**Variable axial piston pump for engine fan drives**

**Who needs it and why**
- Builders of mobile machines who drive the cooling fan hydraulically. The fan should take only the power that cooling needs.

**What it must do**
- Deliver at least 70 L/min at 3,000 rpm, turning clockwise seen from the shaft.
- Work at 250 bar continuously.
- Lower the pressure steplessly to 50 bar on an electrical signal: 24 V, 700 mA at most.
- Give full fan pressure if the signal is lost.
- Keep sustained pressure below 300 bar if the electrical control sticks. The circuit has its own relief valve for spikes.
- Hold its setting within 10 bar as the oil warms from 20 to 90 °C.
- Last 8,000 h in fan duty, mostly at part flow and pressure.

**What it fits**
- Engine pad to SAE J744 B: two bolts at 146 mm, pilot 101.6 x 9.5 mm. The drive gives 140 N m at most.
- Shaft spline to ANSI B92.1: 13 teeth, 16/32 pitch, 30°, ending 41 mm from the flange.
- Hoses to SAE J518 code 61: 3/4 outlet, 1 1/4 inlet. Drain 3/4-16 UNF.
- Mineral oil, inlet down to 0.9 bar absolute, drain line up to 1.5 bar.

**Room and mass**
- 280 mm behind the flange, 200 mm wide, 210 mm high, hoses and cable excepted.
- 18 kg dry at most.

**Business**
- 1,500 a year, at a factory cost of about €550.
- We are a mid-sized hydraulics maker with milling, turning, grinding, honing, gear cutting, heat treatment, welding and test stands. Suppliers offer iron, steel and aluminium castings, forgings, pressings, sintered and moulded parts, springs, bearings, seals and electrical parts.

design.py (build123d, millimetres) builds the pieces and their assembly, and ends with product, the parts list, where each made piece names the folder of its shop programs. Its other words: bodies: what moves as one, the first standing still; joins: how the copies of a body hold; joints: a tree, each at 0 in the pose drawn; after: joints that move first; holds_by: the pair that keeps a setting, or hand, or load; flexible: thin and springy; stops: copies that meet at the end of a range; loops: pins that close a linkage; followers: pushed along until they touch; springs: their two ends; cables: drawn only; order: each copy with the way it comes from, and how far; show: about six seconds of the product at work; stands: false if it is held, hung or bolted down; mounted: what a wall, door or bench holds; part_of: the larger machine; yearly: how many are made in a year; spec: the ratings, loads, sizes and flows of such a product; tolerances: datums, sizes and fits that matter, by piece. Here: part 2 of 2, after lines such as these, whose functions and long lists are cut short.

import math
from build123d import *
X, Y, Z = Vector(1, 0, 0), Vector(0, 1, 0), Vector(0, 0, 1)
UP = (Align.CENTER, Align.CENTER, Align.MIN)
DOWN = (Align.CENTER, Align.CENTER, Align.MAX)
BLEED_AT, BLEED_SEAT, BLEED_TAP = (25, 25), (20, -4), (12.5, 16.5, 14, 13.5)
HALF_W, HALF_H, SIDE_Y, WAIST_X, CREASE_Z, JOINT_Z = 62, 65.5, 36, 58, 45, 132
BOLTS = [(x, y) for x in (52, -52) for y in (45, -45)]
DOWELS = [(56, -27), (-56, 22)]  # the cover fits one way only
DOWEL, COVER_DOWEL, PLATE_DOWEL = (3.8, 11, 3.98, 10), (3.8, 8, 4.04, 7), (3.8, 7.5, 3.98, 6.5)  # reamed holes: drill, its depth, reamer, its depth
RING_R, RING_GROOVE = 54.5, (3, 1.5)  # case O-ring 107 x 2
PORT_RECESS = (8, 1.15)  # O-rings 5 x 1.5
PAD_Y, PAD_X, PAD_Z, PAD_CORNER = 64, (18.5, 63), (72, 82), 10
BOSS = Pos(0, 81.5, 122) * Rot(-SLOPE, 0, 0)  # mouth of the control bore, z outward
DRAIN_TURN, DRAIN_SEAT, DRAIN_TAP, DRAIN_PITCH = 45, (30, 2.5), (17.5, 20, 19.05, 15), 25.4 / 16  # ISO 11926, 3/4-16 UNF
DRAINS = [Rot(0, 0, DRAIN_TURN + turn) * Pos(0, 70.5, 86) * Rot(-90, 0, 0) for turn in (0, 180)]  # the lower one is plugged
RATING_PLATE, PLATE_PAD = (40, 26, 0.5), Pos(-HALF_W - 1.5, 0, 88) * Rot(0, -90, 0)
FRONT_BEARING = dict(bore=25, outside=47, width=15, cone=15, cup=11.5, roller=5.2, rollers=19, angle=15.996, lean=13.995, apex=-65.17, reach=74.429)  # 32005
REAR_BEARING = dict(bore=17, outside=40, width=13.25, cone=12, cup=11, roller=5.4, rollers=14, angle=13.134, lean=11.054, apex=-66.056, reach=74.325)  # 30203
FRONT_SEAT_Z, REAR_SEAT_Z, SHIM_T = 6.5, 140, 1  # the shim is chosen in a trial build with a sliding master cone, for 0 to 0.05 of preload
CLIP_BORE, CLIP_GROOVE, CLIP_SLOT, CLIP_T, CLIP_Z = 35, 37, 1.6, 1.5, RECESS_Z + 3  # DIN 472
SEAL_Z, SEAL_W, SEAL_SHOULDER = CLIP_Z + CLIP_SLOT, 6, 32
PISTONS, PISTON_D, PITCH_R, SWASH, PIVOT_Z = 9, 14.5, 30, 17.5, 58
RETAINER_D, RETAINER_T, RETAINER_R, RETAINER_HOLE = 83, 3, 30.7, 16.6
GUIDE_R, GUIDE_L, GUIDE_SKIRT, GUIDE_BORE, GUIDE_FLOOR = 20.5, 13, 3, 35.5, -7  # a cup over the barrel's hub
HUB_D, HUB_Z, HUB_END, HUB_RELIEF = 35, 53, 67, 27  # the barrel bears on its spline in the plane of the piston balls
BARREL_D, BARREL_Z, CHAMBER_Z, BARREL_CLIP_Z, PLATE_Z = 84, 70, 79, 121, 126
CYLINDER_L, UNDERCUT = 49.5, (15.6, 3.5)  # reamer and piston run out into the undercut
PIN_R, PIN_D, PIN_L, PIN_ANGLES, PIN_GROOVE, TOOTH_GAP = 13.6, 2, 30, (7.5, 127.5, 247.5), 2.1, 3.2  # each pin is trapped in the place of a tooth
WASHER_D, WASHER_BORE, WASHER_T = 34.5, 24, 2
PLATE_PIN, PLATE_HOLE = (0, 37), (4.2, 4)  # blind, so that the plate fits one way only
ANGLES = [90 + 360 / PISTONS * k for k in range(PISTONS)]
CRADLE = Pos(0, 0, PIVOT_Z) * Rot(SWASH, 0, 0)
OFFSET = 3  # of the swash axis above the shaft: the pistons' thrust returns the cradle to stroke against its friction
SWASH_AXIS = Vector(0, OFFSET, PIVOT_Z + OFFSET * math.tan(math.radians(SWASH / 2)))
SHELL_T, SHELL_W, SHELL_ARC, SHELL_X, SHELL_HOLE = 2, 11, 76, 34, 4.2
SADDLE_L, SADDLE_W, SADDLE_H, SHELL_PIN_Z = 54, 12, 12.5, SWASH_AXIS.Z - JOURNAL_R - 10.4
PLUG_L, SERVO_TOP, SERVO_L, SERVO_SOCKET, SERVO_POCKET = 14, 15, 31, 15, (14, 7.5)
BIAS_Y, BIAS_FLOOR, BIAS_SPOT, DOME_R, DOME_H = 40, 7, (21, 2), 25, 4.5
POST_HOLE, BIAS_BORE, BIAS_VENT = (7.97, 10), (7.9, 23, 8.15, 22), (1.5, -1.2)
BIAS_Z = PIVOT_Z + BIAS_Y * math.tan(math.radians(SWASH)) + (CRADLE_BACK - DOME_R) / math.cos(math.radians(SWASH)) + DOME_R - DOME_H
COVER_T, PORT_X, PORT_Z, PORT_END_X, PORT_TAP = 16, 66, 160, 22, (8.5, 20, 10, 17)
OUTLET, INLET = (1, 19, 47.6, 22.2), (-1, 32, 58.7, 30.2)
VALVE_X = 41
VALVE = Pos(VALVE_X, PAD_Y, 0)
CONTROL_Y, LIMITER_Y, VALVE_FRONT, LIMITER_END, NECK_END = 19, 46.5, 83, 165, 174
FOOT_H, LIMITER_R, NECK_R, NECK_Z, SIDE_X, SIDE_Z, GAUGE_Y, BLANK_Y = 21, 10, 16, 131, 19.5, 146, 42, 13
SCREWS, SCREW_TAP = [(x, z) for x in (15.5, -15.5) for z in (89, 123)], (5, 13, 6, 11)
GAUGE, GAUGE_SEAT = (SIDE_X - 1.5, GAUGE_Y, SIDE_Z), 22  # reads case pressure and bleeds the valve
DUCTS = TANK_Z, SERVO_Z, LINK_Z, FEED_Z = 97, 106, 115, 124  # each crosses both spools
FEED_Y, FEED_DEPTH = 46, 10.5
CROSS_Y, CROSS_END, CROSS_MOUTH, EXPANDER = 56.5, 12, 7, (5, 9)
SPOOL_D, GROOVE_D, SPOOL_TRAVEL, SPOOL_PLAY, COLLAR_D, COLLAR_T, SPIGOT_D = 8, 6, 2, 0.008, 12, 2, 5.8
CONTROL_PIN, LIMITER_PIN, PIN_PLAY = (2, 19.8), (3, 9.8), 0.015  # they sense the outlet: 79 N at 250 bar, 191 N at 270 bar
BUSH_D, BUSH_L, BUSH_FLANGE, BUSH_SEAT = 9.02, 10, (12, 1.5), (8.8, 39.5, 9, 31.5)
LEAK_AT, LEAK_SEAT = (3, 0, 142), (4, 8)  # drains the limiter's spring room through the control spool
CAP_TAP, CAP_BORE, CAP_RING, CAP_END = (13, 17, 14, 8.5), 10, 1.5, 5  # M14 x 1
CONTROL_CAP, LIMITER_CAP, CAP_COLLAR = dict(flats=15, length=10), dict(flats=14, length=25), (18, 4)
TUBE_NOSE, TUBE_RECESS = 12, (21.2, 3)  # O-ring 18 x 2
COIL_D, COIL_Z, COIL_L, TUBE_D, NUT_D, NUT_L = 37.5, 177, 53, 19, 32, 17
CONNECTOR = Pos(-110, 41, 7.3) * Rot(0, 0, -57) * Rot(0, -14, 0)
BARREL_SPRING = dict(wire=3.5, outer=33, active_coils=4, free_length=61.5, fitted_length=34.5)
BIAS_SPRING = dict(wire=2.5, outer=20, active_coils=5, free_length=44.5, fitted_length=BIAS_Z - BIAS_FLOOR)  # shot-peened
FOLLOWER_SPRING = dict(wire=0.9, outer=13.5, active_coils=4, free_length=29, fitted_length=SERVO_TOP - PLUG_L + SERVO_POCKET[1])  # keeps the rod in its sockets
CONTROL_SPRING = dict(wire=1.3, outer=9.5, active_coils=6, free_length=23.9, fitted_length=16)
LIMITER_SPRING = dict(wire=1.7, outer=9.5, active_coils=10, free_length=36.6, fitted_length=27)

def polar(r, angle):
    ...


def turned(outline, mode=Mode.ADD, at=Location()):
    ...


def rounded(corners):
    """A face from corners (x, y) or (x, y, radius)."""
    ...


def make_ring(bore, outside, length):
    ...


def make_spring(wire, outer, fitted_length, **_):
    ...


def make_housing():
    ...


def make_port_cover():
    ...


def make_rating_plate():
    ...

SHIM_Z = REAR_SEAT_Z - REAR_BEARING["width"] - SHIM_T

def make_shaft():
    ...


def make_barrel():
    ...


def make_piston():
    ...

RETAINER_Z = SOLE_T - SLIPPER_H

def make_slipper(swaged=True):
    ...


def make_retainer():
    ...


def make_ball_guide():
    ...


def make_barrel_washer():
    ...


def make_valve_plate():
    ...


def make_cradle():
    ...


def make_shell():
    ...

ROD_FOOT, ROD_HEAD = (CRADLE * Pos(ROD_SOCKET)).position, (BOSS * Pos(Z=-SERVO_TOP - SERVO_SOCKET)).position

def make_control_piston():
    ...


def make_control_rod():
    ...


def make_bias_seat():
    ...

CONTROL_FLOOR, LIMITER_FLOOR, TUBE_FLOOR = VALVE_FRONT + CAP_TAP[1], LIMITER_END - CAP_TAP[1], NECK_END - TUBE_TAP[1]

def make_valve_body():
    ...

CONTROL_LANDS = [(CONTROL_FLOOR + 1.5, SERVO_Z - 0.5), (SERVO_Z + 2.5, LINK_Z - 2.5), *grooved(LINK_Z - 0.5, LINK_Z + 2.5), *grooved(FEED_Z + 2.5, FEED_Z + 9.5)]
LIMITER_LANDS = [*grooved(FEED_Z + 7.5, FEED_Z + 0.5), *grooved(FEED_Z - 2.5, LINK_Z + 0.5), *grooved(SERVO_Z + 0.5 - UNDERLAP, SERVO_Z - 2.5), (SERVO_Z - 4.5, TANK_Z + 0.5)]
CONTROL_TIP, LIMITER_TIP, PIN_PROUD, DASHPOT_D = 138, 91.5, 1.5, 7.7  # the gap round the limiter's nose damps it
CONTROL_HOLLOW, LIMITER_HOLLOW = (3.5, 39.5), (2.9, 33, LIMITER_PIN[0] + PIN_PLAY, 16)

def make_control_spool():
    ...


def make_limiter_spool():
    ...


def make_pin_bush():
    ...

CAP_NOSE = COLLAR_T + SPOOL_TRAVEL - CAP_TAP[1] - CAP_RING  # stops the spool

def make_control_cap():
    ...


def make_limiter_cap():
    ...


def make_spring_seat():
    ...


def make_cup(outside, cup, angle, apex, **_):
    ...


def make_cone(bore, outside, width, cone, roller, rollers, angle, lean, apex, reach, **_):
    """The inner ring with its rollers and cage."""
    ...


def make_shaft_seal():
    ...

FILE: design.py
def make_circlip():
    with BuildPart() as clip:
        with BuildSketch():
            Circle(CLIP_GROOVE / 2)
            with Locations((0, -0.7)):
                Circle(CLIP_GROOVE / 2 - 2.7, mode=Mode.SUBTRACT)
            with Locations((5.6, -14.5), (-5.6, -14.5)):
                Circle(2.4)
                Circle(1.25, mode=Mode.SUBTRACT)
            Rectangle(6.8, CLIP_GROOVE, align=(Align.CENTER, Align.MAX), mode=Mode.SUBTRACT)
        extrude(amount=CLIP_T)
    return clip.part


def make_o_ring(bore, cord):
    with BuildPart() as ring:
        Torus((bore + cord) / 2, cord / 2)
    return ring.part


def make_screw(d, length, head_d, head_h, key):
    """Cap screws, screw plugs and, with no head, set screws."""
    with BuildPart() as screw:
        Cylinder(d / 2, length, align=DOWN)
        if head_h:
            Cylinder(head_d / 2, head_h, align=UP)
        ends = screw.edges().filter_by(GeomType.CIRCLE).sort_by(Axis.Z)
        chamfer([ends[0], ends[-1]], 0.6)
        with BuildSketch(Plane.XY.offset(head_h)):
            RegularPolygon(key / 2, 6, major_radius=False)
        extrude(amount=-0.7 * key, mode=Mode.SUBTRACT)
    return screw.part


def make_locknut():
    with BuildPart() as nut:
        with BuildSketch():
            RegularPolygon(5, 6, major_radius=False)
        extrude(amount=5)
        turned([(3, 0), (5, 0), (6, 0.6), (6, 4.4), (5, 5), (3, 5)], Mode.INTERSECT)
    return nut.part


def make_pin(d, length):
    with BuildPart() as pin:
        Cylinder(d / 2, length, align=UP)
        chamfer(pin.edges().filter_by(GeomType.CIRCLE), 0.3)
    return pin.part


def make_solenoid_tube():
    nose, neck, end = NECK_END - TUBE_NOSE, NECK_END - TUBE_RECESS[1], COIL_Z + COIL_L + 12
    with BuildPart() as tube:
        turned([(2.05, nose), (10, nose), (10, neck), (9, neck), (9, NECK_END), (14, NECK_END), (14, COIL_Z), (TUBE_D / 2, COIL_Z), (TUBE_D / 2, end - 12), (9, end - 12), (9, end),
                (0, end), (0, end - 10), (7.55, end - 10), (7.55, end - 43), (2.05, end - 43)])
    return tube.part


def make_armature():
    tip, back = CONTROL_TIP + CONTROL_PIN[1], COIL_Z + COIL_L + 2
    with BuildPart() as armature:
        turned([(0, tip), (2, tip), (2, back - 30), (7.5, back - 30), (7.5, back), (0, back)])
    return armature.part


GLAND = Vector(39, 0, COIL_Z + 10)


def make_coil():
    with BuildPart() as coil:
        add(Pos(Z=COIL_Z + 2) * make_ring(TUBE_D + 0.1, COIL_D, COIL_L - 2))
        chamfer(coil.edges().filter_by(GeomType.CIRCLE).group_by(SortBy.RADIUS)[-1], 0.4)
    return coil.part


def make_cable_block():
    with BuildPart() as block:
        extrude(Pos(Z=COIL_Z) * rounded([(10, -12), (29, -12, 1), (33, -8, 1), (33, 8, 1), (29, 12, 1), (10, 12)]), 25, dir=Z)
        Hole(COIL_D / 2, COIL_Z + COIL_L)
        add(Pos(Z=COIL_Z) * make_ring(TUBE_D + 0.1, COIL_D, 2))
        turned([(0, -7), (6, -7), (5, 0), (0, 0)], at=Plane(GLAND, z_dir=X).location)
    return block.part


def make_coil_nut():
    with BuildPart() as nut:
        turned([(9, 0), (NUT_D / 2, 0), (NUT_D / 2, NUT_L - 2), (NUT_D / 2 - 2, NUT_L, 2), (0, NUT_L), (0, 14), (9, 14)])
        with Locations((0, 0, 5)):
            with PolarLocations(NUT_D / 2 + 1, 12):
                Cylinder(2.6, NUT_L, align=UP, mode=Mode.SUBTRACT)
    return nut.part


def make_connector():
    with BuildPart() as connector:
        for start, length, width, height in ((0, 21, 15, 15), (21, 22, 17, 18)):
            with BuildSketch(Plane.YZ.offset(start)):
                RectangleRounded(width, height, 2.5)
            extrude(amount=length)
        with Locations((35, 10, 2)):
            Box(16, 4, 8)  # latch keeper
        with Locations((10.5, -8, 4), (10.5, -8, -4)):
            Box(21, 2, 2)  # rails for a clip
        with BuildSketch(Plane.YZ.offset(43)):
            RectangleRounded(14, 15, 2)
            with Locations((8, 2)):
                Rectangle(5, 5)
        extrude(amount=-15, mode=Mode.SUBTRACT)
        with BuildSketch(Plane.YZ.offset(28)):
            with Locations((0, 2.7), (0, -2.7)):
                Circle(0.8)
        extrude(amount=8)
    return connector.part


# ---- Places in the product
PUMP = Plane((0, 0, HALF_H), x_dir=-X, z_dir=Y).location
CONTROL, LIMITER = VALVE * Pos(Y=CONTROL_Y), VALVE * Pos(Y=LIMITER_Y)
COIL = CONTROL * Rot(0, 0, -8)
FLIP = Rot(180, 0, 0)
BLEED, END_SEAT, GAUGE_PORT = Pos(*BLEED_AT, BLEED_SEAT[1]) * FLIP, LIMITER * Pos(Z=VALVE_FRONT) * FLIP, VALVE * Pos(GAUGE) * Rot(0, 90, 0)
BALLS = [Vector(x, y, PIVOT_Z + y * math.tan(math.radians(SWASH))) for x, y in (polar(PITCH_R, a) for a in ANGLES)]
CAPS = [CONTROL * Pos(Z=VALVE_FRONT - CAP_RING) * FLIP, LIMITER * Pos(Z=LIMITER_END + CAP_RING)]
SPRING_FEET = [cap * Pos(Z=CAP_NOSE - SPOOL_TRAVEL) for cap in CAPS]
SEATS = [foot * Pos(Z=spring["fitted_length"]) for foot, spring in zip(SPRING_FEET, (CONTROL_SPRING, LIMITER_SPRING))]
NUTS = [cap * Pos(Z=size["length"]) for cap, size in zip(CAPS, (CONTROL_CAP, LIMITER_CAP))]
SPRING_Z = PIVOT_Z + GUIDE_FLOOR + PIN_L + WASHER_T
FOLLOWER_FOOT = BOSS * Pos(Z=-SERVO_TOP - SERVO_POCKET[1])

if __name__ == "__main__":
    piston, slipper, circlip, washer = make_piston(), make_slipper(), make_circlip(), make_barrel_washer()
    port_ring, pin = make_o_ring(5, 1.5), make_pin(4, 10)
    assembly = Compound(children=[
        PUMP * make_housing(),  # Housing-1
        PUMP * make_port_cover(),  # Port cover-1
        *[PUMP * Pos(*at, JOINT_Z + COVER_T - 1) * make_screw(10, 30, 16, 10, 8) for at in BOLTS],  # Cover screw
        *[PUMP * Pos(*at, JOINT_Z - DOWEL[3]) * make_pin(4, 16) for at in DOWELS],  # Cover dowel
        PUMP * Pos(Z=JOINT_Z - RING_GROOVE[1] / 2) * make_o_ring(107, 2),  # Case O-ring-1
        PUMP * Pos(VALVE_X, FEED_Y, JOINT_Z - PORT_RECESS[1] / 2) * port_ring,  # Port O-ring-1
        *[PUMP * VALVE * Pos(0, PORT_RECESS[1] / 2, z) * Rot(90, 0, 0) * port_ring for z in DUCTS],  # Port O-ring
        PUMP * BLEED * Pos(Z=CAP_RING) * make_screw(14, 12, 19, 3, 6),  # Bleed plug-1
        PUMP * DRAINS[1] * Pos(Z=-DRAIN_SEAT[1]) * make_screw(19.05, 11, 22.4, 4, 7.94),  # Drain plug-1
        PUMP * Pos(PAD_X[1] - EXPANDER[1], CROSS_Y, SERVO_Z) * Rot(0, 90, 0) * make_pin(EXPANDER[0], 5.5),  # Expander-1
        PUMP * PLATE_PAD * make_rating_plate(),  # Rating plate-1
        PUMP * make_shaft(),  # Shaft-1
        PUMP * Pos(Z=FRONT_SEAT_Z) * make_cup(**FRONT_BEARING),  # Front bearing cup-1
        PUMP * Pos(Z=FRONT_SEAT_Z) * make_cone(**FRONT_BEARING),  # Front bearing cone-1
        PUMP * Pos(Z=REAR_SEAT_Z) * FLIP * make_cup(**REAR_BEARING),  # Rear bearing cup-1
        PUMP * Pos(Z=REAR_SEAT_Z) * FLIP * make_cone(**REAR_BEARING),  # Rear bearing cone-1
        PUMP * Pos(Z=SHIM_Z) * make_ring(17.1, 24, SHIM_T),  # Shim-1
        PUMP * Pos(Z=SEAL_Z) * make_shaft_seal(),  # Shaft seal-1
        PUMP * Pos(Z=CLIP_Z) * Rot(0, 0, -95) * circlip,  # Circlip-1
        PUMP * Pos(Z=BARREL_CLIP_Z - CLIP_T) * circlip,  # Circlip-2
        PUMP * make_barrel(),  # Barrel-1
        *[PUMP * Pos(Z=z - WASHER_T) * washer for z in (SPRING_Z, BARREL_CLIP_Z - CLIP_T)],  # Barrel washer
        PUMP * Pos(Z=SPRING_Z) * make_spring(**BARREL_SPRING),  # Barrel spring-1
        *[PUMP * Pos(*polar(PIN_R, a), PIVOT_Z + GUIDE_FLOOR) * make_pin(PIN_D, PIN_L) for a in PIN_ANGLES],  # Hold-down pin
        PUMP * Pos(Z=PIVOT_Z) * make_ball_guide(),  # Ball guide-1
        PUMP * CRADLE * make_retainer(),  # Retainer-1
        *[PUMP * Pos(ball) * piston for ball in BALLS],  # Piston
        *[PUMP * Pos(ball) * Rot(SWASH, 0, 0) * slipper for ball in BALLS],  # Slipper
        PUMP * Pos(Z=PLATE_Z) * make_valve_plate(),  # Valve plate-1
        PUMP * CRADLE * make_cradle(),  # Cradle-1
        *[PUMP * Pos(SWASH_AXIS + X * x) * make_shell() for x in (SHELL_X, -SHELL_X)],  # Shell
        *[PUMP * Pos(x, OFFSET, SHELL_PIN_Z) * pin for x in (SHELL_X, -SHELL_X)],  # Dowel
        PUMP * Pos(*PLATE_PIN, JOINT_Z + PLATE_DOWEL[3]) * FLIP * pin,  # Dowel-3
        PUMP * Pos(0, BIAS_Y, BIAS_FLOOR - POST_HOLE[1]) * make_pin(8, 32),  # Bias post-1
        PUMP * Pos(0, BIAS_Y, BIAS_FLOOR) * make_spring(**BIAS_SPRING),  # Bias spring-1
        PUMP * Pos(0, BIAS_Y, BIAS_Z) * make_bias_seat(),  # Bias seat-1
        PUMP * Plane(ROD_FOOT, z_dir=ROD_HEAD - ROD_FOOT).location * make_control_rod(),  # Control rod-1
        PUMP * BOSS * Pos(Z=-SERVO_TOP) * make_control_piston(),  # Control piston-1
        PUMP * FOLLOWER_FOOT * make_spring(**FOLLOWER_SPRING),  # Follower spring-1
        PUMP * BOSS * make_screw(24, PLUG_L, 30, 5, 12),  # Control plug-1
        PUMP * VALVE * make_valve_body(),  # Valve body-1
        *[PUMP * VALVE * Pos(x, FOOT_H, z) * Rot(-90, 0, 0) * make_screw(6, 30, 10, 6, 5) for x, z in SCREWS],  # Valve screw
        PUMP * CONTROL * make_control_spool(),  # Control spool-1
        PUMP * LIMITER * make_limiter_spool(),  # Limiter spool-1
        PUMP * CONTROL * Pos(Z=TUBE_FLOOR) * make_pin_bush(),  # Pin bush-1
        PUMP * CONTROL * Pos(Z=CONTROL_TIP) * make_pin(*CONTROL_PIN),  # Control pin-1
        PUMP * LIMITER * Pos(Z=LIMITER_TIP - PIN_PROUD) * make_pin(*LIMITER_PIN),  # Limiter pin-1
        PUMP * VALVE * Pos(LEAK_AT) * Pos(Y=LEAK_SEAT[1]) * Rot(90, 0, 0) * make_pin(LEAK_SEAT[0], 4),  # Valve expander-1
        PUMP * CONTROL * Pos(Z=NECK_END - TUBE_RECESS[1] / 2) * make_o_ring(18, 2),  # Solenoid O-ring-1
        PUMP * SPRING_FEET[0] * make_spring(**CONTROL_SPRING),  # Control spring-1
        PUMP * SPRING_FEET[1] * make_spring(**LIMITER_SPRING),  # Limiter spring-1
        *[PUMP * seat * make_spring_seat() for seat in SEATS],  # Spring seat
        *[PUMP * seat * make_ring(14.2, 18, CAP_RING) for seat in (*(cap * Pos(Z=-CAP_RING) for cap in CAPS), BLEED)],  # Sealing ring
        PUMP * CAPS[0] * Rot(0, 0, 30) * make_control_cap(),  # Control cap-1
        PUMP * CAPS[1] * make_limiter_cap(),  # Limiter cap-1
        *[PUMP * seat * Pos(Z=COLLAR_T + 25) * make_screw(6, 25, 0, 0, 3) for seat in SEATS],  # Adjuster
        *[PUMP * nut * make_locknut() for nut in NUTS],  # Locknut
        PUMP * END_SEAT * make_ring(10.2, 14, 1),  # End plug ring-1
        PUMP * END_SEAT * Pos(Z=1) * make_screw(10, 8, 14, 3, 5),  # End plug-1
        PUMP * GAUGE_PORT * make_ring(12.2, 16, 1.5),  # Gauge plug ring-1
        PUMP * GAUGE_PORT * Pos(Z=1.5) * make_screw(12, 12, 17, 3, 6),  # Gauge plug-1
        PUMP * CONTROL * make_solenoid_tube(),  # Solenoid tube-1
        PUMP * CONTROL * make_armature(),  # Armature-1
        PUMP * COIL * make_coil(),  # Coil-1
        PUMP * COIL * make_cable_block(),  # Cable block-1
        PUMP * CONTROL * Pos(Z=COIL_Z + COIL_L) * make_coil_nut(),  # Coil nut-1
        CONNECTOR * make_connector(),  # Connector-1
    ])


def at(*point):
    """A point of the pump frame, in the product's."""
    return list((PUMP * Pos(Vector(*point))).position)


def way(*vector):
    return list(Vector(at(*vector)) - PUMP.position)


def made(name, material, finish, **more):
    return {name: {"folder": name.lower().replace(" ", "_"), "material": material, "finish": finish, **more}}


def thread(d, pitch, start, end, male=True):
    return {"male": male, "d": d, "pitch": pitch, "from": [0, 0, start], "to": [0, 0, end]}


def cap_threads(length, **_):
    return [thread(14, 1, -2, CAP_NOSE + 1), thread(6, 1, length - CAP_END, length, False)]


def fit(d, size, z, y=0):
    return {"at": [0, y, z], "d": d, "size": size}


def plug(d, pitch, length, key, finish="black paint"):
    return {"bought": f"screw plug DIN908 M{d}x{pitch}, steel, hexagon socket {key}", "material": "mild steel S235", "finish": finish,
            "threads": [thread(d, pitch, -1.5 * pitch, -length)]}


def copper_ring(d, outside, thickness):
    return {"bought": f"flat sealing ring DIN 7603 {d} x {outside} x {thickness}, copper, for M{d}", "material": "copper", "finish": "black paint"}


def put(copies, *moves):
    """A step of assembly; the moves lead from the place outward."""
    return {"put": [copies] if isinstance(copies, str) else copies, **({"path": [way(move) for move in moves]} if moves else {})}


def every(name, count, first=1):
    return [f"{name}-{k}" for k in range(first, first + count)]


STROKE = 2 * PITCH_R * math.tan(math.radians(SWASH))
NINE = range(1, PISTONS + 1)
NORMAL, OUTWARD = CRADLE.z_axis.direction, BOSS.z_axis.direction
HOLES = [(CRADLE * Pos(*polar(RETAINER_R, a), RETAINER_Z + RETAINER_T / 2)).position for a in ANGLES]
SOLENOID = "proportional solenoid tube 19, M20x1, wet pin, 320 bar, 75 N, stroke 3"
COIL_UNIT = "solenoid coil 24 V, 23 ohm, 8 W at its controlled 600 mA, with moulded lead outlet"
LEAD = [["frame", at((COIL * Pos(GLAND)).position), way(COIL.x_axis.direction)], ["frame", [-124, 190, 115]], ["frame", [-149, 174, 58]], ["frame", [-136, 140, 9]], ["frame", [-128, 100, 5]], ["frame", [-117, 55, 7]]]

product = {
    "name": "Variable axial piston pump",
    "yearly": 1500,
    "pieces": {
        **made("Housing", "ductile iron", "black paint"),
        **made("Port cover", "ductile iron", "black paint"),
        **made("Rating plate", "aluminium 5052-H32", "black anodised aluminium"),
        **made("Shaft", "alloy steel 42CrMo4", "ground steel"),
        **made("Barrel", "ductile iron GJS-600", "cast iron"),
        **made("Piston", "nitriding steel 31CrMoV9", "ground steel"),
        **made("Slipper", "bronze CuAl10", "bronze", set=True),
        **made("Retainer", "alloy steel 42CrMo4", "blackened steel"),
        **made("Ball guide", "bronze CuAl10", "bronze"),
        **made("Barrel washer", "steel C45", "steel"),
        **made("Barrel spring", "spring steel", "steel"),
        **made("Valve plate", "bronze CuAl10", "bronze"),
        **made("Cradle", "ductile iron GJS-600", "cast iron"),
        **made("Bias spring", "spring steel", "steel"),
        **made("Bias seat", "alloy steel 42CrMo4", "steel"),
        **made("Control rod", "alloy steel 42CrMo4", "steel"),
        **made("Control piston", "alloy steel 42CrMo4", "ground steel"),
        **made("Follower spring", "spring steel", "steel"),
        **made("Valve body", "cast iron GJL-300", "black paint", threads=[
            {"male": False, "d": 14, "pitch": 1, "from": [0, y, z], "to": [0, y, z + inward * CAP_TAP[3]]} for y, z, inward in ((CONTROL_Y, VALVE_FRONT, 1), (LIMITER_Y, LIMITER_END, -1))]),
        **made("Control spool", "nitriding steel 31CrMoV9", "ground steel"),
        **made("Limiter spool", "nitriding steel 31CrMoV9", "ground steel"),
        **made("Pin bush", "bronze CuAl10", "bronze"),
        **made("Control spring", "spring steel", "steel"),
        **made("Limiter spring", "spring steel", "steel"),
        **made("Spring seat", "free-cutting steel 11SMnPb30", "steel"),
        **made("Control cap", "free-cutting steel 11SMnPb30", "black paint", threads=cap_threads(**CONTROL_CAP)),
        **made("Limiter cap", "free-cutting steel 11SMnPb30", "black paint", threads=cap_threads(**LIMITER_CAP)),
        **{f"{end} bearing {ring}": {"bought": f"taper roller bearing {size}", "material": "bearing steel 100Cr6", "finish": "ground steel"}
           for end, size in (("Front", "32005, 25 x 47 x 15"), ("Rear", "30203, 17 x 40 x 13.25")) for ring in ("cup", "cone")},
        "Shell": {"bought": "swashplate bearing shell 72 x 76 x 11, steel back with sintered bronze and PTFE lining", "material": "steel, PTFE lined", "finish": "grey PTFE", "grams": 8},
        "Shim": {"bought": "shim ring 17 x 24 x 1, steel, DIN 988", "material": "steel C45", "finish": "steel"},
        "Shaft seal": {"bought": "rotary shaft seal 25 x 35 x 6, FKM, 2 bar", "material": "rubber FKM", "finish": "#4a3a2c rubber"},
        "Circlip": {"bought": "bore circlip DIN 472 35 x 1.5, groove 37 x 1.6", "material": "spring steel", "finish": "blackened steel", "flexible": True},
        "Cover screw": {"bought": "ISO4762 M10x30", "finish": "black paint"},
        "Valve screw": {"bought": "ISO4762 M6x30", "finish": "black paint"},
        "Expander": {"bought": "ball expander plug 5 x 5.5, 450 bar", "material": "steel C45", "finish": "black paint"},
        "Valve expander": {"bought": "ball expander plug 4 x 4, 450 bar", "material": "steel C45", "finish": "black paint"},
        "Adjuster": {"bought": "ISO4026 M6x25", "finish": "blackened steel"},
        "Locknut": {"bought": "sealing lock nut M6", "material": "steel C45", "finish": "black paint", "threads": [thread(6, 1, 0, 5, False)]},
        "Cover dowel": {"bought": "ISO2338 4x16"},
        "Dowel": {"bought": "ISO2338 4x10"},
        **{name: {"bought": pin, "material": "bearing steel 100Cr6", "finish": "ground steel"} for name, pin in (
            ("Bias post", "hardened dowel pin 8 m6 x 32, ISO 8734"), ("Hold-down pin", "hardened dowel pin 2 m6 x 30, ISO 8734"),
            ("Control pin", "needle roller DIN 5402 2 x 19.8, hardened"), ("Limiter pin", "needle roller DIN 5402 3 x 9.8, hardened"))},
        "Solenoid O-ring": {"bought": "ORING 18x2", "material": "rubber FKM"},
        "Case O-ring": {"bought": "ORING 107x2", "material": "rubber FKM"},
        "Port O-ring": {"bought": "ORING 5x1.5", "material": "rubber FKM"},
        "Sealing ring": copper_ring(14, 18, CAP_RING),
        "End plug ring": copper_ring(10, 14, 1),
        "Gauge plug ring": copper_ring(12, 16, 1.5),
        "Bleed plug": plug(14, 1.5, 12, 6, "zinc steel"),
        "Drain plug": {"bought": "hollow hexagon plug SAE J514 3/4-16 UNF with FKM O-ring", "material": "steel C45", "finish": "black paint",
                       "threads": [thread(19.05, DRAIN_PITCH, -2.4, -11)]},
        "Control plug": {"bought": "screw plug ISO 9974-4 M24x1.5 with captive FKM seal, 400 bar", "material": "steel C45", "finish": "black paint",
                         "threads": [thread(24, 1.5, -2.25, -PLUG_L)]},
        "End plug": plug(10, 1, 8, 5),
        "Gauge plug": plug(12, 1.5, 12, 6),
        "Solenoid tube": {"bought": SOLENOID, "material": "mild steel S235", "finish": "blackened steel",
                          "threads": [thread(20, 1, NECK_END, NECK_END - 9), thread(18, 1, COIL_Z + COIL_L, COIL_Z + COIL_L + 12)]},
        "Armature": {"bought": SOLENOID, "material": "mild steel S235", "finish": "steel"},
        "Coil": {"bought": COIL_UNIT, "material": "mild steel S235", "finish": "zinc steel", "grams": 260},
        "Cable block": {"bought": COIL_UNIT, "material": "PA6-GF30", "finish": "black plastic"},
        "Coil nut": {"bought": "ribbed coil nut M18x1", "material": "PA6-GF30", "finish": "black plastic", "threads": [thread(18, 1, 0, 14, False)]},
        "Connector": {"bought": "sealed two-pin connector, 13 A, with crimped pins, wedge lock and rear seal", "material": "PA6-GF30", "finish": "#a9aca8 plastic"},
    },
    # oil that leaks past spools and bush leaves through the damping orifice, and would shift the setting
    "tolerances": {
        "Valve body": {"features": [*[fit(SPOOL_D, "H5", (LINK_Z + FEED_Z) / 2, y) for y in (CONTROL_Y, LIMITER_Y)], fit(BUSH_SEAT[2], "H6", TUBE_FLOOR - BUSH_L / 2, CONTROL_Y)]},
        **{f"{name} spool": {"features": [fit(SPOOL_D - SPOOL_PLAY, "h5", sum(land) / 2) for land in lands]} for name, lands in (("Control", CONTROL_LANDS), ("Limiter", LIMITER_LANDS))},
        "Pin bush": {"features": [fit(BUSH_D, [-0.01, 0], -BUSH_L / 2)]},
    },
    "bodies": {
        "frame": ["Housing-1"],
        # the barrel floats on its spline, and spring and oil press it on the valve plate
        "rotor": ["Shaft-1", "Front bearing cone-1", "Rear bearing cone-1", "Shim-1", "Barrel-1", "Circlip-2", "Barrel spring-1", "Barrel washer-2"],
        "hold-down": ["Ball guide-1", "Barrel washer-1", *every("Hold-down pin", 3)],
        "cradle": ["Cradle-1"],
        "bias seat": ["Bias seat-1", "Bias spring-1"],
        "retainer": ["Retainer-1"],
        **{f"piston {k}": [f"Piston-{k}"] for k in NINE},
        **{f"slipper {k}": [f"Slipper-{k}"] for k in NINE},
        "rod": ["Control rod-1"],
        "control piston": ["Control piston-1"],
        "control spool": ["Control spool-1", "Control pin-1"],  # the oil keeps the pin on the spool
        "limiter spool": ["Limiter spool-1"],
        "limiter pin": ["Limiter pin-1"],
        "armature": ["Armature-1"],
        **{f"adjuster {k}": [f"Adjuster-{k}", f"Spring seat-{k}"] for k in (1, 2)},  # the spring alone keeps the seat on the screw
        **{f"locknut {k}": [f"Locknut-{k}"] for k in (1, 2)},
    },
    # an expander slips into its hole, and grips when its ball is driven in
    "joins": [["Front bearing cup-1", "Housing-1", "press"], ["Rear bearing cup-1", "Port cover-1", "press"], ["Front bearing cone-1", "Shaft-1", "press"],
              ["Rear bearing cone-1", "Shaft-1", "press"], ["Pin bush-1", "Valve body-1", "press"], ["Valve expander-1", "Valve body-1", "press"], ["Shaft seal-1", "Housing-1", "press"],
              ["Dowel-3", "Port cover-1", "press"], ["Expander-1", "Housing-1", "press"], ["Bias post-1", "Housing-1", "press"], ["Rating plate-1", "Housing-1", "glue"],
              *[[dowel, "Housing-1", "press"] for dowel in every("Dowel", 2) + every("Cover dowel", 2)]],
    "joints": [
        {"name": "shaft", "type": "hinge", "on": "frame", "moves": "rotor", "at": at(0, 0, PIVOT_Z), "axis": way(Z), "after": {"swash": 0}},
        # counted from full stroke toward no stroke
        {"name": "swash", "type": "hinge", "on": "frame", "moves": "cradle", "at": at(SWASH_AXIS), "axis": way(-X), "range": [0, SWASH]},
        {"name": "hold-down", "type": "slide", "on": "rotor", "moves": "hold-down", "at": at(0, 0, PIVOT_Z), "axis": way(Z), "range": [-0.5, HUB_Z - PIVOT_Z - GUIDE_FLOOR]},
        {"name": "retainer", "type": "hinge", "on": "cradle", "moves": "retainer", "at": at(0, 0, PIVOT_Z), "axis": way(NORMAL)},
        *[{"name": f"piston {k}", "type": "slide", "on": "rotor", "moves": f"piston {k}", "at": at(ball), "axis": way(Z)} for k, ball in zip(NINE, BALLS)],
        # slippers float and spin in the retainer's holes, and drag it round in turn
        *[{"name": f"slipper {k}", "type": "turn-slide" if k > 1 else "slide", "on": "retainer", "moves": f"slipper {k}", "at": at(0, 0, PIVOT_Z),
           "axis": way((ball - CRADLE.position).normalized()), "about": way(NORMAL)} for k, ball in zip(NINE, BALLS)],
        {"name": "control piston", "type": "slide", "on": "frame", "moves": "control piston", "at": at(ROD_HEAD), "axis": way(-OUTWARD)},
        {"name": "rod", "type": "hinge", "on": "control piston", "moves": "rod", "at": at(ROD_HEAD), "axis": way(X)},  # a ball, which the follower spring keeps in its socket
        {"name": "bias seat", "type": "slide", "on": "frame", "moves": "bias seat", "at": at(0, BIAS_Y, BIAS_Z), "axis": way(-Z), "range": [0, 10]},
        # the control is set from 280 to 150 bar, the limiter from 295 to 80
        *[joint for k, nut, turns in zip((1, 2), NUTS, (3.5, 7.5)) for joint in (
            {"name": f"adjuster {k}", "type": "screw", "pitch": 1, "on": "frame", "moves": f"adjuster {k}", "at": at(nut.position), "axis": way(nut.z_axis.direction),
             "range": [-360, 360 * turns], "after": {f"locknut {k}": 360}, "holds_by": [f"Locknut-{k}", ("Control cap-1", "Limiter cap-1")[k - 1]]},
            {"name": f"locknut {k}", "type": "screw", "pitch": 1, "on": f"adjuster {k}", "moves": f"locknut {k}", "at": at(nut.position), "axis": way(nut.z_axis.direction), "range": [0, 360]})],
        {"name": "control spool", "type": "slide", "on": "frame", "moves": "control spool", "at": at(CONTROL.position + Z * SERVO_Z), "axis": way(-Z), "range": [0, SPOOL_TRAVEL]},
        {"name": "limiter spool", "type": "slide", "on": "frame", "moves": "limiter spool", "at": at(LIMITER.position + Z * SERVO_Z), "axis": way(Z), "range": [0, SPOOL_TRAVEL]},
        {"name": "limiter pin", "type": "slide", "on": "frame", "moves": "limiter pin", "at": at(LIMITER.position + Z * LIMITER_TIP), "axis": way(Z),
         "range": [0, LIMITER_HOLLOW[3] + PIN_PROUD - LIMITER_PIN[1]], "holds_by": "load"},  # the oil keeps it on the end plug
        {"name": "armature", "type": "slide", "on": "frame", "moves": "armature", "at": at(CONTROL.position + Z * COIL_Z), "axis": way(-Z), "range": [0, SPOOL_TRAVEL]},
    ],
    "loops": [*[{"type": "ball", "between": [f"piston {k}", f"slipper {k}"], "at": at(ball)} for k, ball in zip(NINE, BALLS)],
              {"type": "ball", "between": ["rod", "cradle"], "at": at(ROD_FOOT)}],
    "followers": [{"joint": "hold-down", "between": ["Ball guide-1", "Retainer-1"], "toward": -1},
                  {"joint": "armature", "between": ["Armature-1", "Control pin-1"], "toward": 1},  # pushed by the coil's field
                  {"joint": "bias seat", "between": ["Bias seat-1", "Cradle-1"], "toward": -1}],
    "stops": [*[{"joint": "swash", "at": angle, "between": ["Cradle-1", "Housing-1"]} for angle in (0, SWASH)],
              *[{"joint": f"{name.lower()} spool", "at": travel, "between": [f"{name} spool-1", stop]}
                for name in ("Control", "Limiter") for travel, stop in ((0, "Valve body-1"), (SPOOL_TRAVEL, f"{name} cap-1"))]],
    "springs": [{"copy": "Barrel spring-1", "from": ["hold-down", at(0, 0, SPRING_Z)], "to": ["rotor", at(0, 0, SPRING_Z + BARREL_SPRING["fitted_length"])]},
                {"copy": "Bias spring-1", "from": ["frame", at(0, BIAS_Y, BIAS_FLOOR)], "to": ["bias seat", at(0, BIAS_Y, BIAS_Z)]},
                {"copy": "Follower spring-1", "from": ["control piston", at(FOLLOWER_FOOT.position)], "to": ["frame", at((BOSS * Pos(Z=-PLUG_L)).position)]},
                *[{"copy": f"{name} spring-1", "from": [f"{name.lower()} spool", at(foot.position)], "to": [f"adjuster {k}", at(seat.position)]}
                  for k, name, foot, seat in zip((1, 2), ("Control", "Limiter"), SPRING_FEET, SEATS)]],
    "cables": [{"d": 6.5, "finish": "black rubber", "through": LEAD},
               *[{"d": 2, "finish": finish, "through": [*LEAD, ["frame", list((CONNECTOR * Pos(0, 0, z)).position), list(CONNECTOR.x_axis.direction)]]}
                 for finish, z in (("white plastic", 2.7), ("grey plastic", -2.7))]],
    "order": [
        put("Housing-1"),
        put("Expander-1", X * 20),
        put(["Front bearing cup-1", *every("Dowel", 2), *every("Cover dowel", 2)], Z * 140),
        put(every("Shell", 2), Z * 130),
        {"group": "shaft", "steps": [put("Shaft-1"), put("Front bearing cone-1", Z * -70)]},
        put("@shaft", Z * 190),
        *[put(copy, Z * 150) for copy in ("Bias post-1", "Bias spring-1", "Bias seat-1")],
        put("Cradle-1", Z * 10, Y * -8.4, Z * 130),
        {"group": "pistons", "steps": [put("Retainer-1"), *[step for k, ball, hole in zip(NINE, BALLS, HOLES) for step in (
            {"group": f"piston {k}", "steps": [put(f"Piston-{k}"), put(f"Slipper-{k}", NORMAL * -20)]}, put(f"@piston {k}", hole - ball, Z * -70))]]},
        {"group": "barrel", "steps": [put("Barrel-1"), *[put(copy, Z * 50) for copy in ("Barrel washer-1", "Barrel spring-1", "Barrel washer-2", "Circlip-2")],
                                      put(every("Hold-down pin", 3), Z * -40), put("Ball guide-1", Z * -20), put("@pistons", Z * -80)]},
        put("@barrel", Z * 120),
        put("Shim-1", Z * 30),
        put(["Rear bearing cone-1", "Case O-ring-1", "Port O-ring-1"], Z * 30),
        {"group": "cover", "steps": [put("Port cover-1"), put(["Rear bearing cup-1", "Dowel-3"], Z * -20), put("Valve plate-1", Z * -20)]},
        put("@cover", Z * 40),
        put(every("Cover screw", 4), Z * 70),
        put("Control rod-1", NORMAL * 3, BOSS.y_axis.direction * 5.5 + OUTWARD * 15, OUTWARD * 80),  # stuck in its socket with grease
        *[put(copy, OUTWARD * 60) for copy in ("Control piston-1", "Follower spring-1", "Control plug-1")],
        put(["Shaft seal-1", "Sealing ring-3"], Z * -60),
        put(["Circlip-1", "Bleed plug-1"], Z * -60),
        put("Drain plug-1", DRAINS[1].z_axis.direction * 30),
        {"group": "control", "steps": [
            put("Valve body-1"), put("Valve expander-1", Y * -15), put("Pin bush-1", Z * 40),
            *[put(copy, Z * side * 90) for name, k, side in (("Control", 1, -1), ("Limiter", 2, 1)) for copy in (
                f"{name} spool-1", f"{name} spring-1", f"Spring seat-{k}", f"Sealing ring-{k}", f"{name} cap-1", f"Adjuster-{k}", f"Locknut-{k}")],
            put("Control pin-1", Z * 45), put("Limiter pin-1", Z * -25),
            put("End plug ring-1", Z * -40), put("End plug-1", Z * -40), put("Gauge plug ring-1", X * 20), put("Gauge plug-1", X * 20),
            {"group": "solenoid", "steps": [put(["Solenoid tube-1", "Armature-1"]), put("Solenoid O-ring-1", Z * -25)]},
            put("@solenoid", Z * 70), put(every("Port O-ring", 4, 2), Y * -10)]},
        put("@control", Y * 60),
        put(every("Valve screw", 4), Y * 70),
        put(["Coil-1", "Cable block-1"], Z * 80),
        put("Coil nut-1", Z * 30),
        put("Connector-1", X * 30),  # comes crimped to the coil's lead
        put("Rating plate-1", X * -10),
    ],
    "show": [{"move": {"shaft": 720, "swash": 0}, "seconds": 2.5, "steady": True},
             {"move": {"shaft": 1080, "control spool": SPOOL_TRAVEL, "swash": SWASH}, "seconds": 1.5, "steady": True},
             {"move": {"shaft": 1440, "control spool": 0, "swash": 0}, "seconds": 1.5, "steady": True}],
    "spec": {
        "size": [288, None, 186], "grams": 16000, "volts": 24, "watts": 8,
        "mates": [["Housing-1", "SAE B pump", at(0, 0, 0), way(-Z)],
                  *[["Port cover-1", f"flange port {size}", at(side * PORT_X, 0, PORT_Z), way(side * X)] for (side, *_), size in ((OUTLET, "3/4"), (INLET, "1 1/4"))],
                  ["Housing-1", "3/4-16 UNF", at((DRAINS[0] * Pos(Z=-DRAIN_SEAT[1])).position), way(DRAINS[0].z_axis.direction)]],
        "loads": [{"in": "Port cover-1", "bar": 250}, {"in": "Valve body-1", "bar": 250}, {"joint": "shaft", "newton_metres": 125}],
        "work": [{"drive": "shaft", "by": "motor", "out": "piston 1", "travel": STROKE, "newtons": 25 * math.pi / 4 * PISTON_D ** 2, "rated": 125000}],
        "flows": [{"of": "oil", "bar": 1, "in": at(2 - PORT_X, 0, PORT_Z), "out": at(*polar(PITCH_R, ANGLES[2]), BARREL_Z + CYLINDER_L), "bore": 4},
                  {"of": "oil", "bar": 250, "in": at(*polar(PITCH_R, ANGLES[7]), BARREL_Z + CYLINDER_L), "out": at(PORT_X - 2, 0, PORT_Z), "bore": 4},
                  *[{"of": "oil", "bar": 250, "in": at(PORT_X - 2, 0, PORT_Z), "out": at((BOSS * Pos(Z=-SERVO_TOP - 3)).position),
                     "open": {"control spool": control, "limiter spool": limiter}, "shut": {"control spool": 0, "limiter spool": 0}}
                    for control, limiter in ((SPOOL_TRAVEL, 0), (SPOOL_TRAVEL / 2, SPOOL_TRAVEL))]],
    },
    "stands": False,
    "mounted": ["Housing-1"],
    "part_of": "hydraulic fan drive of an engine",
}
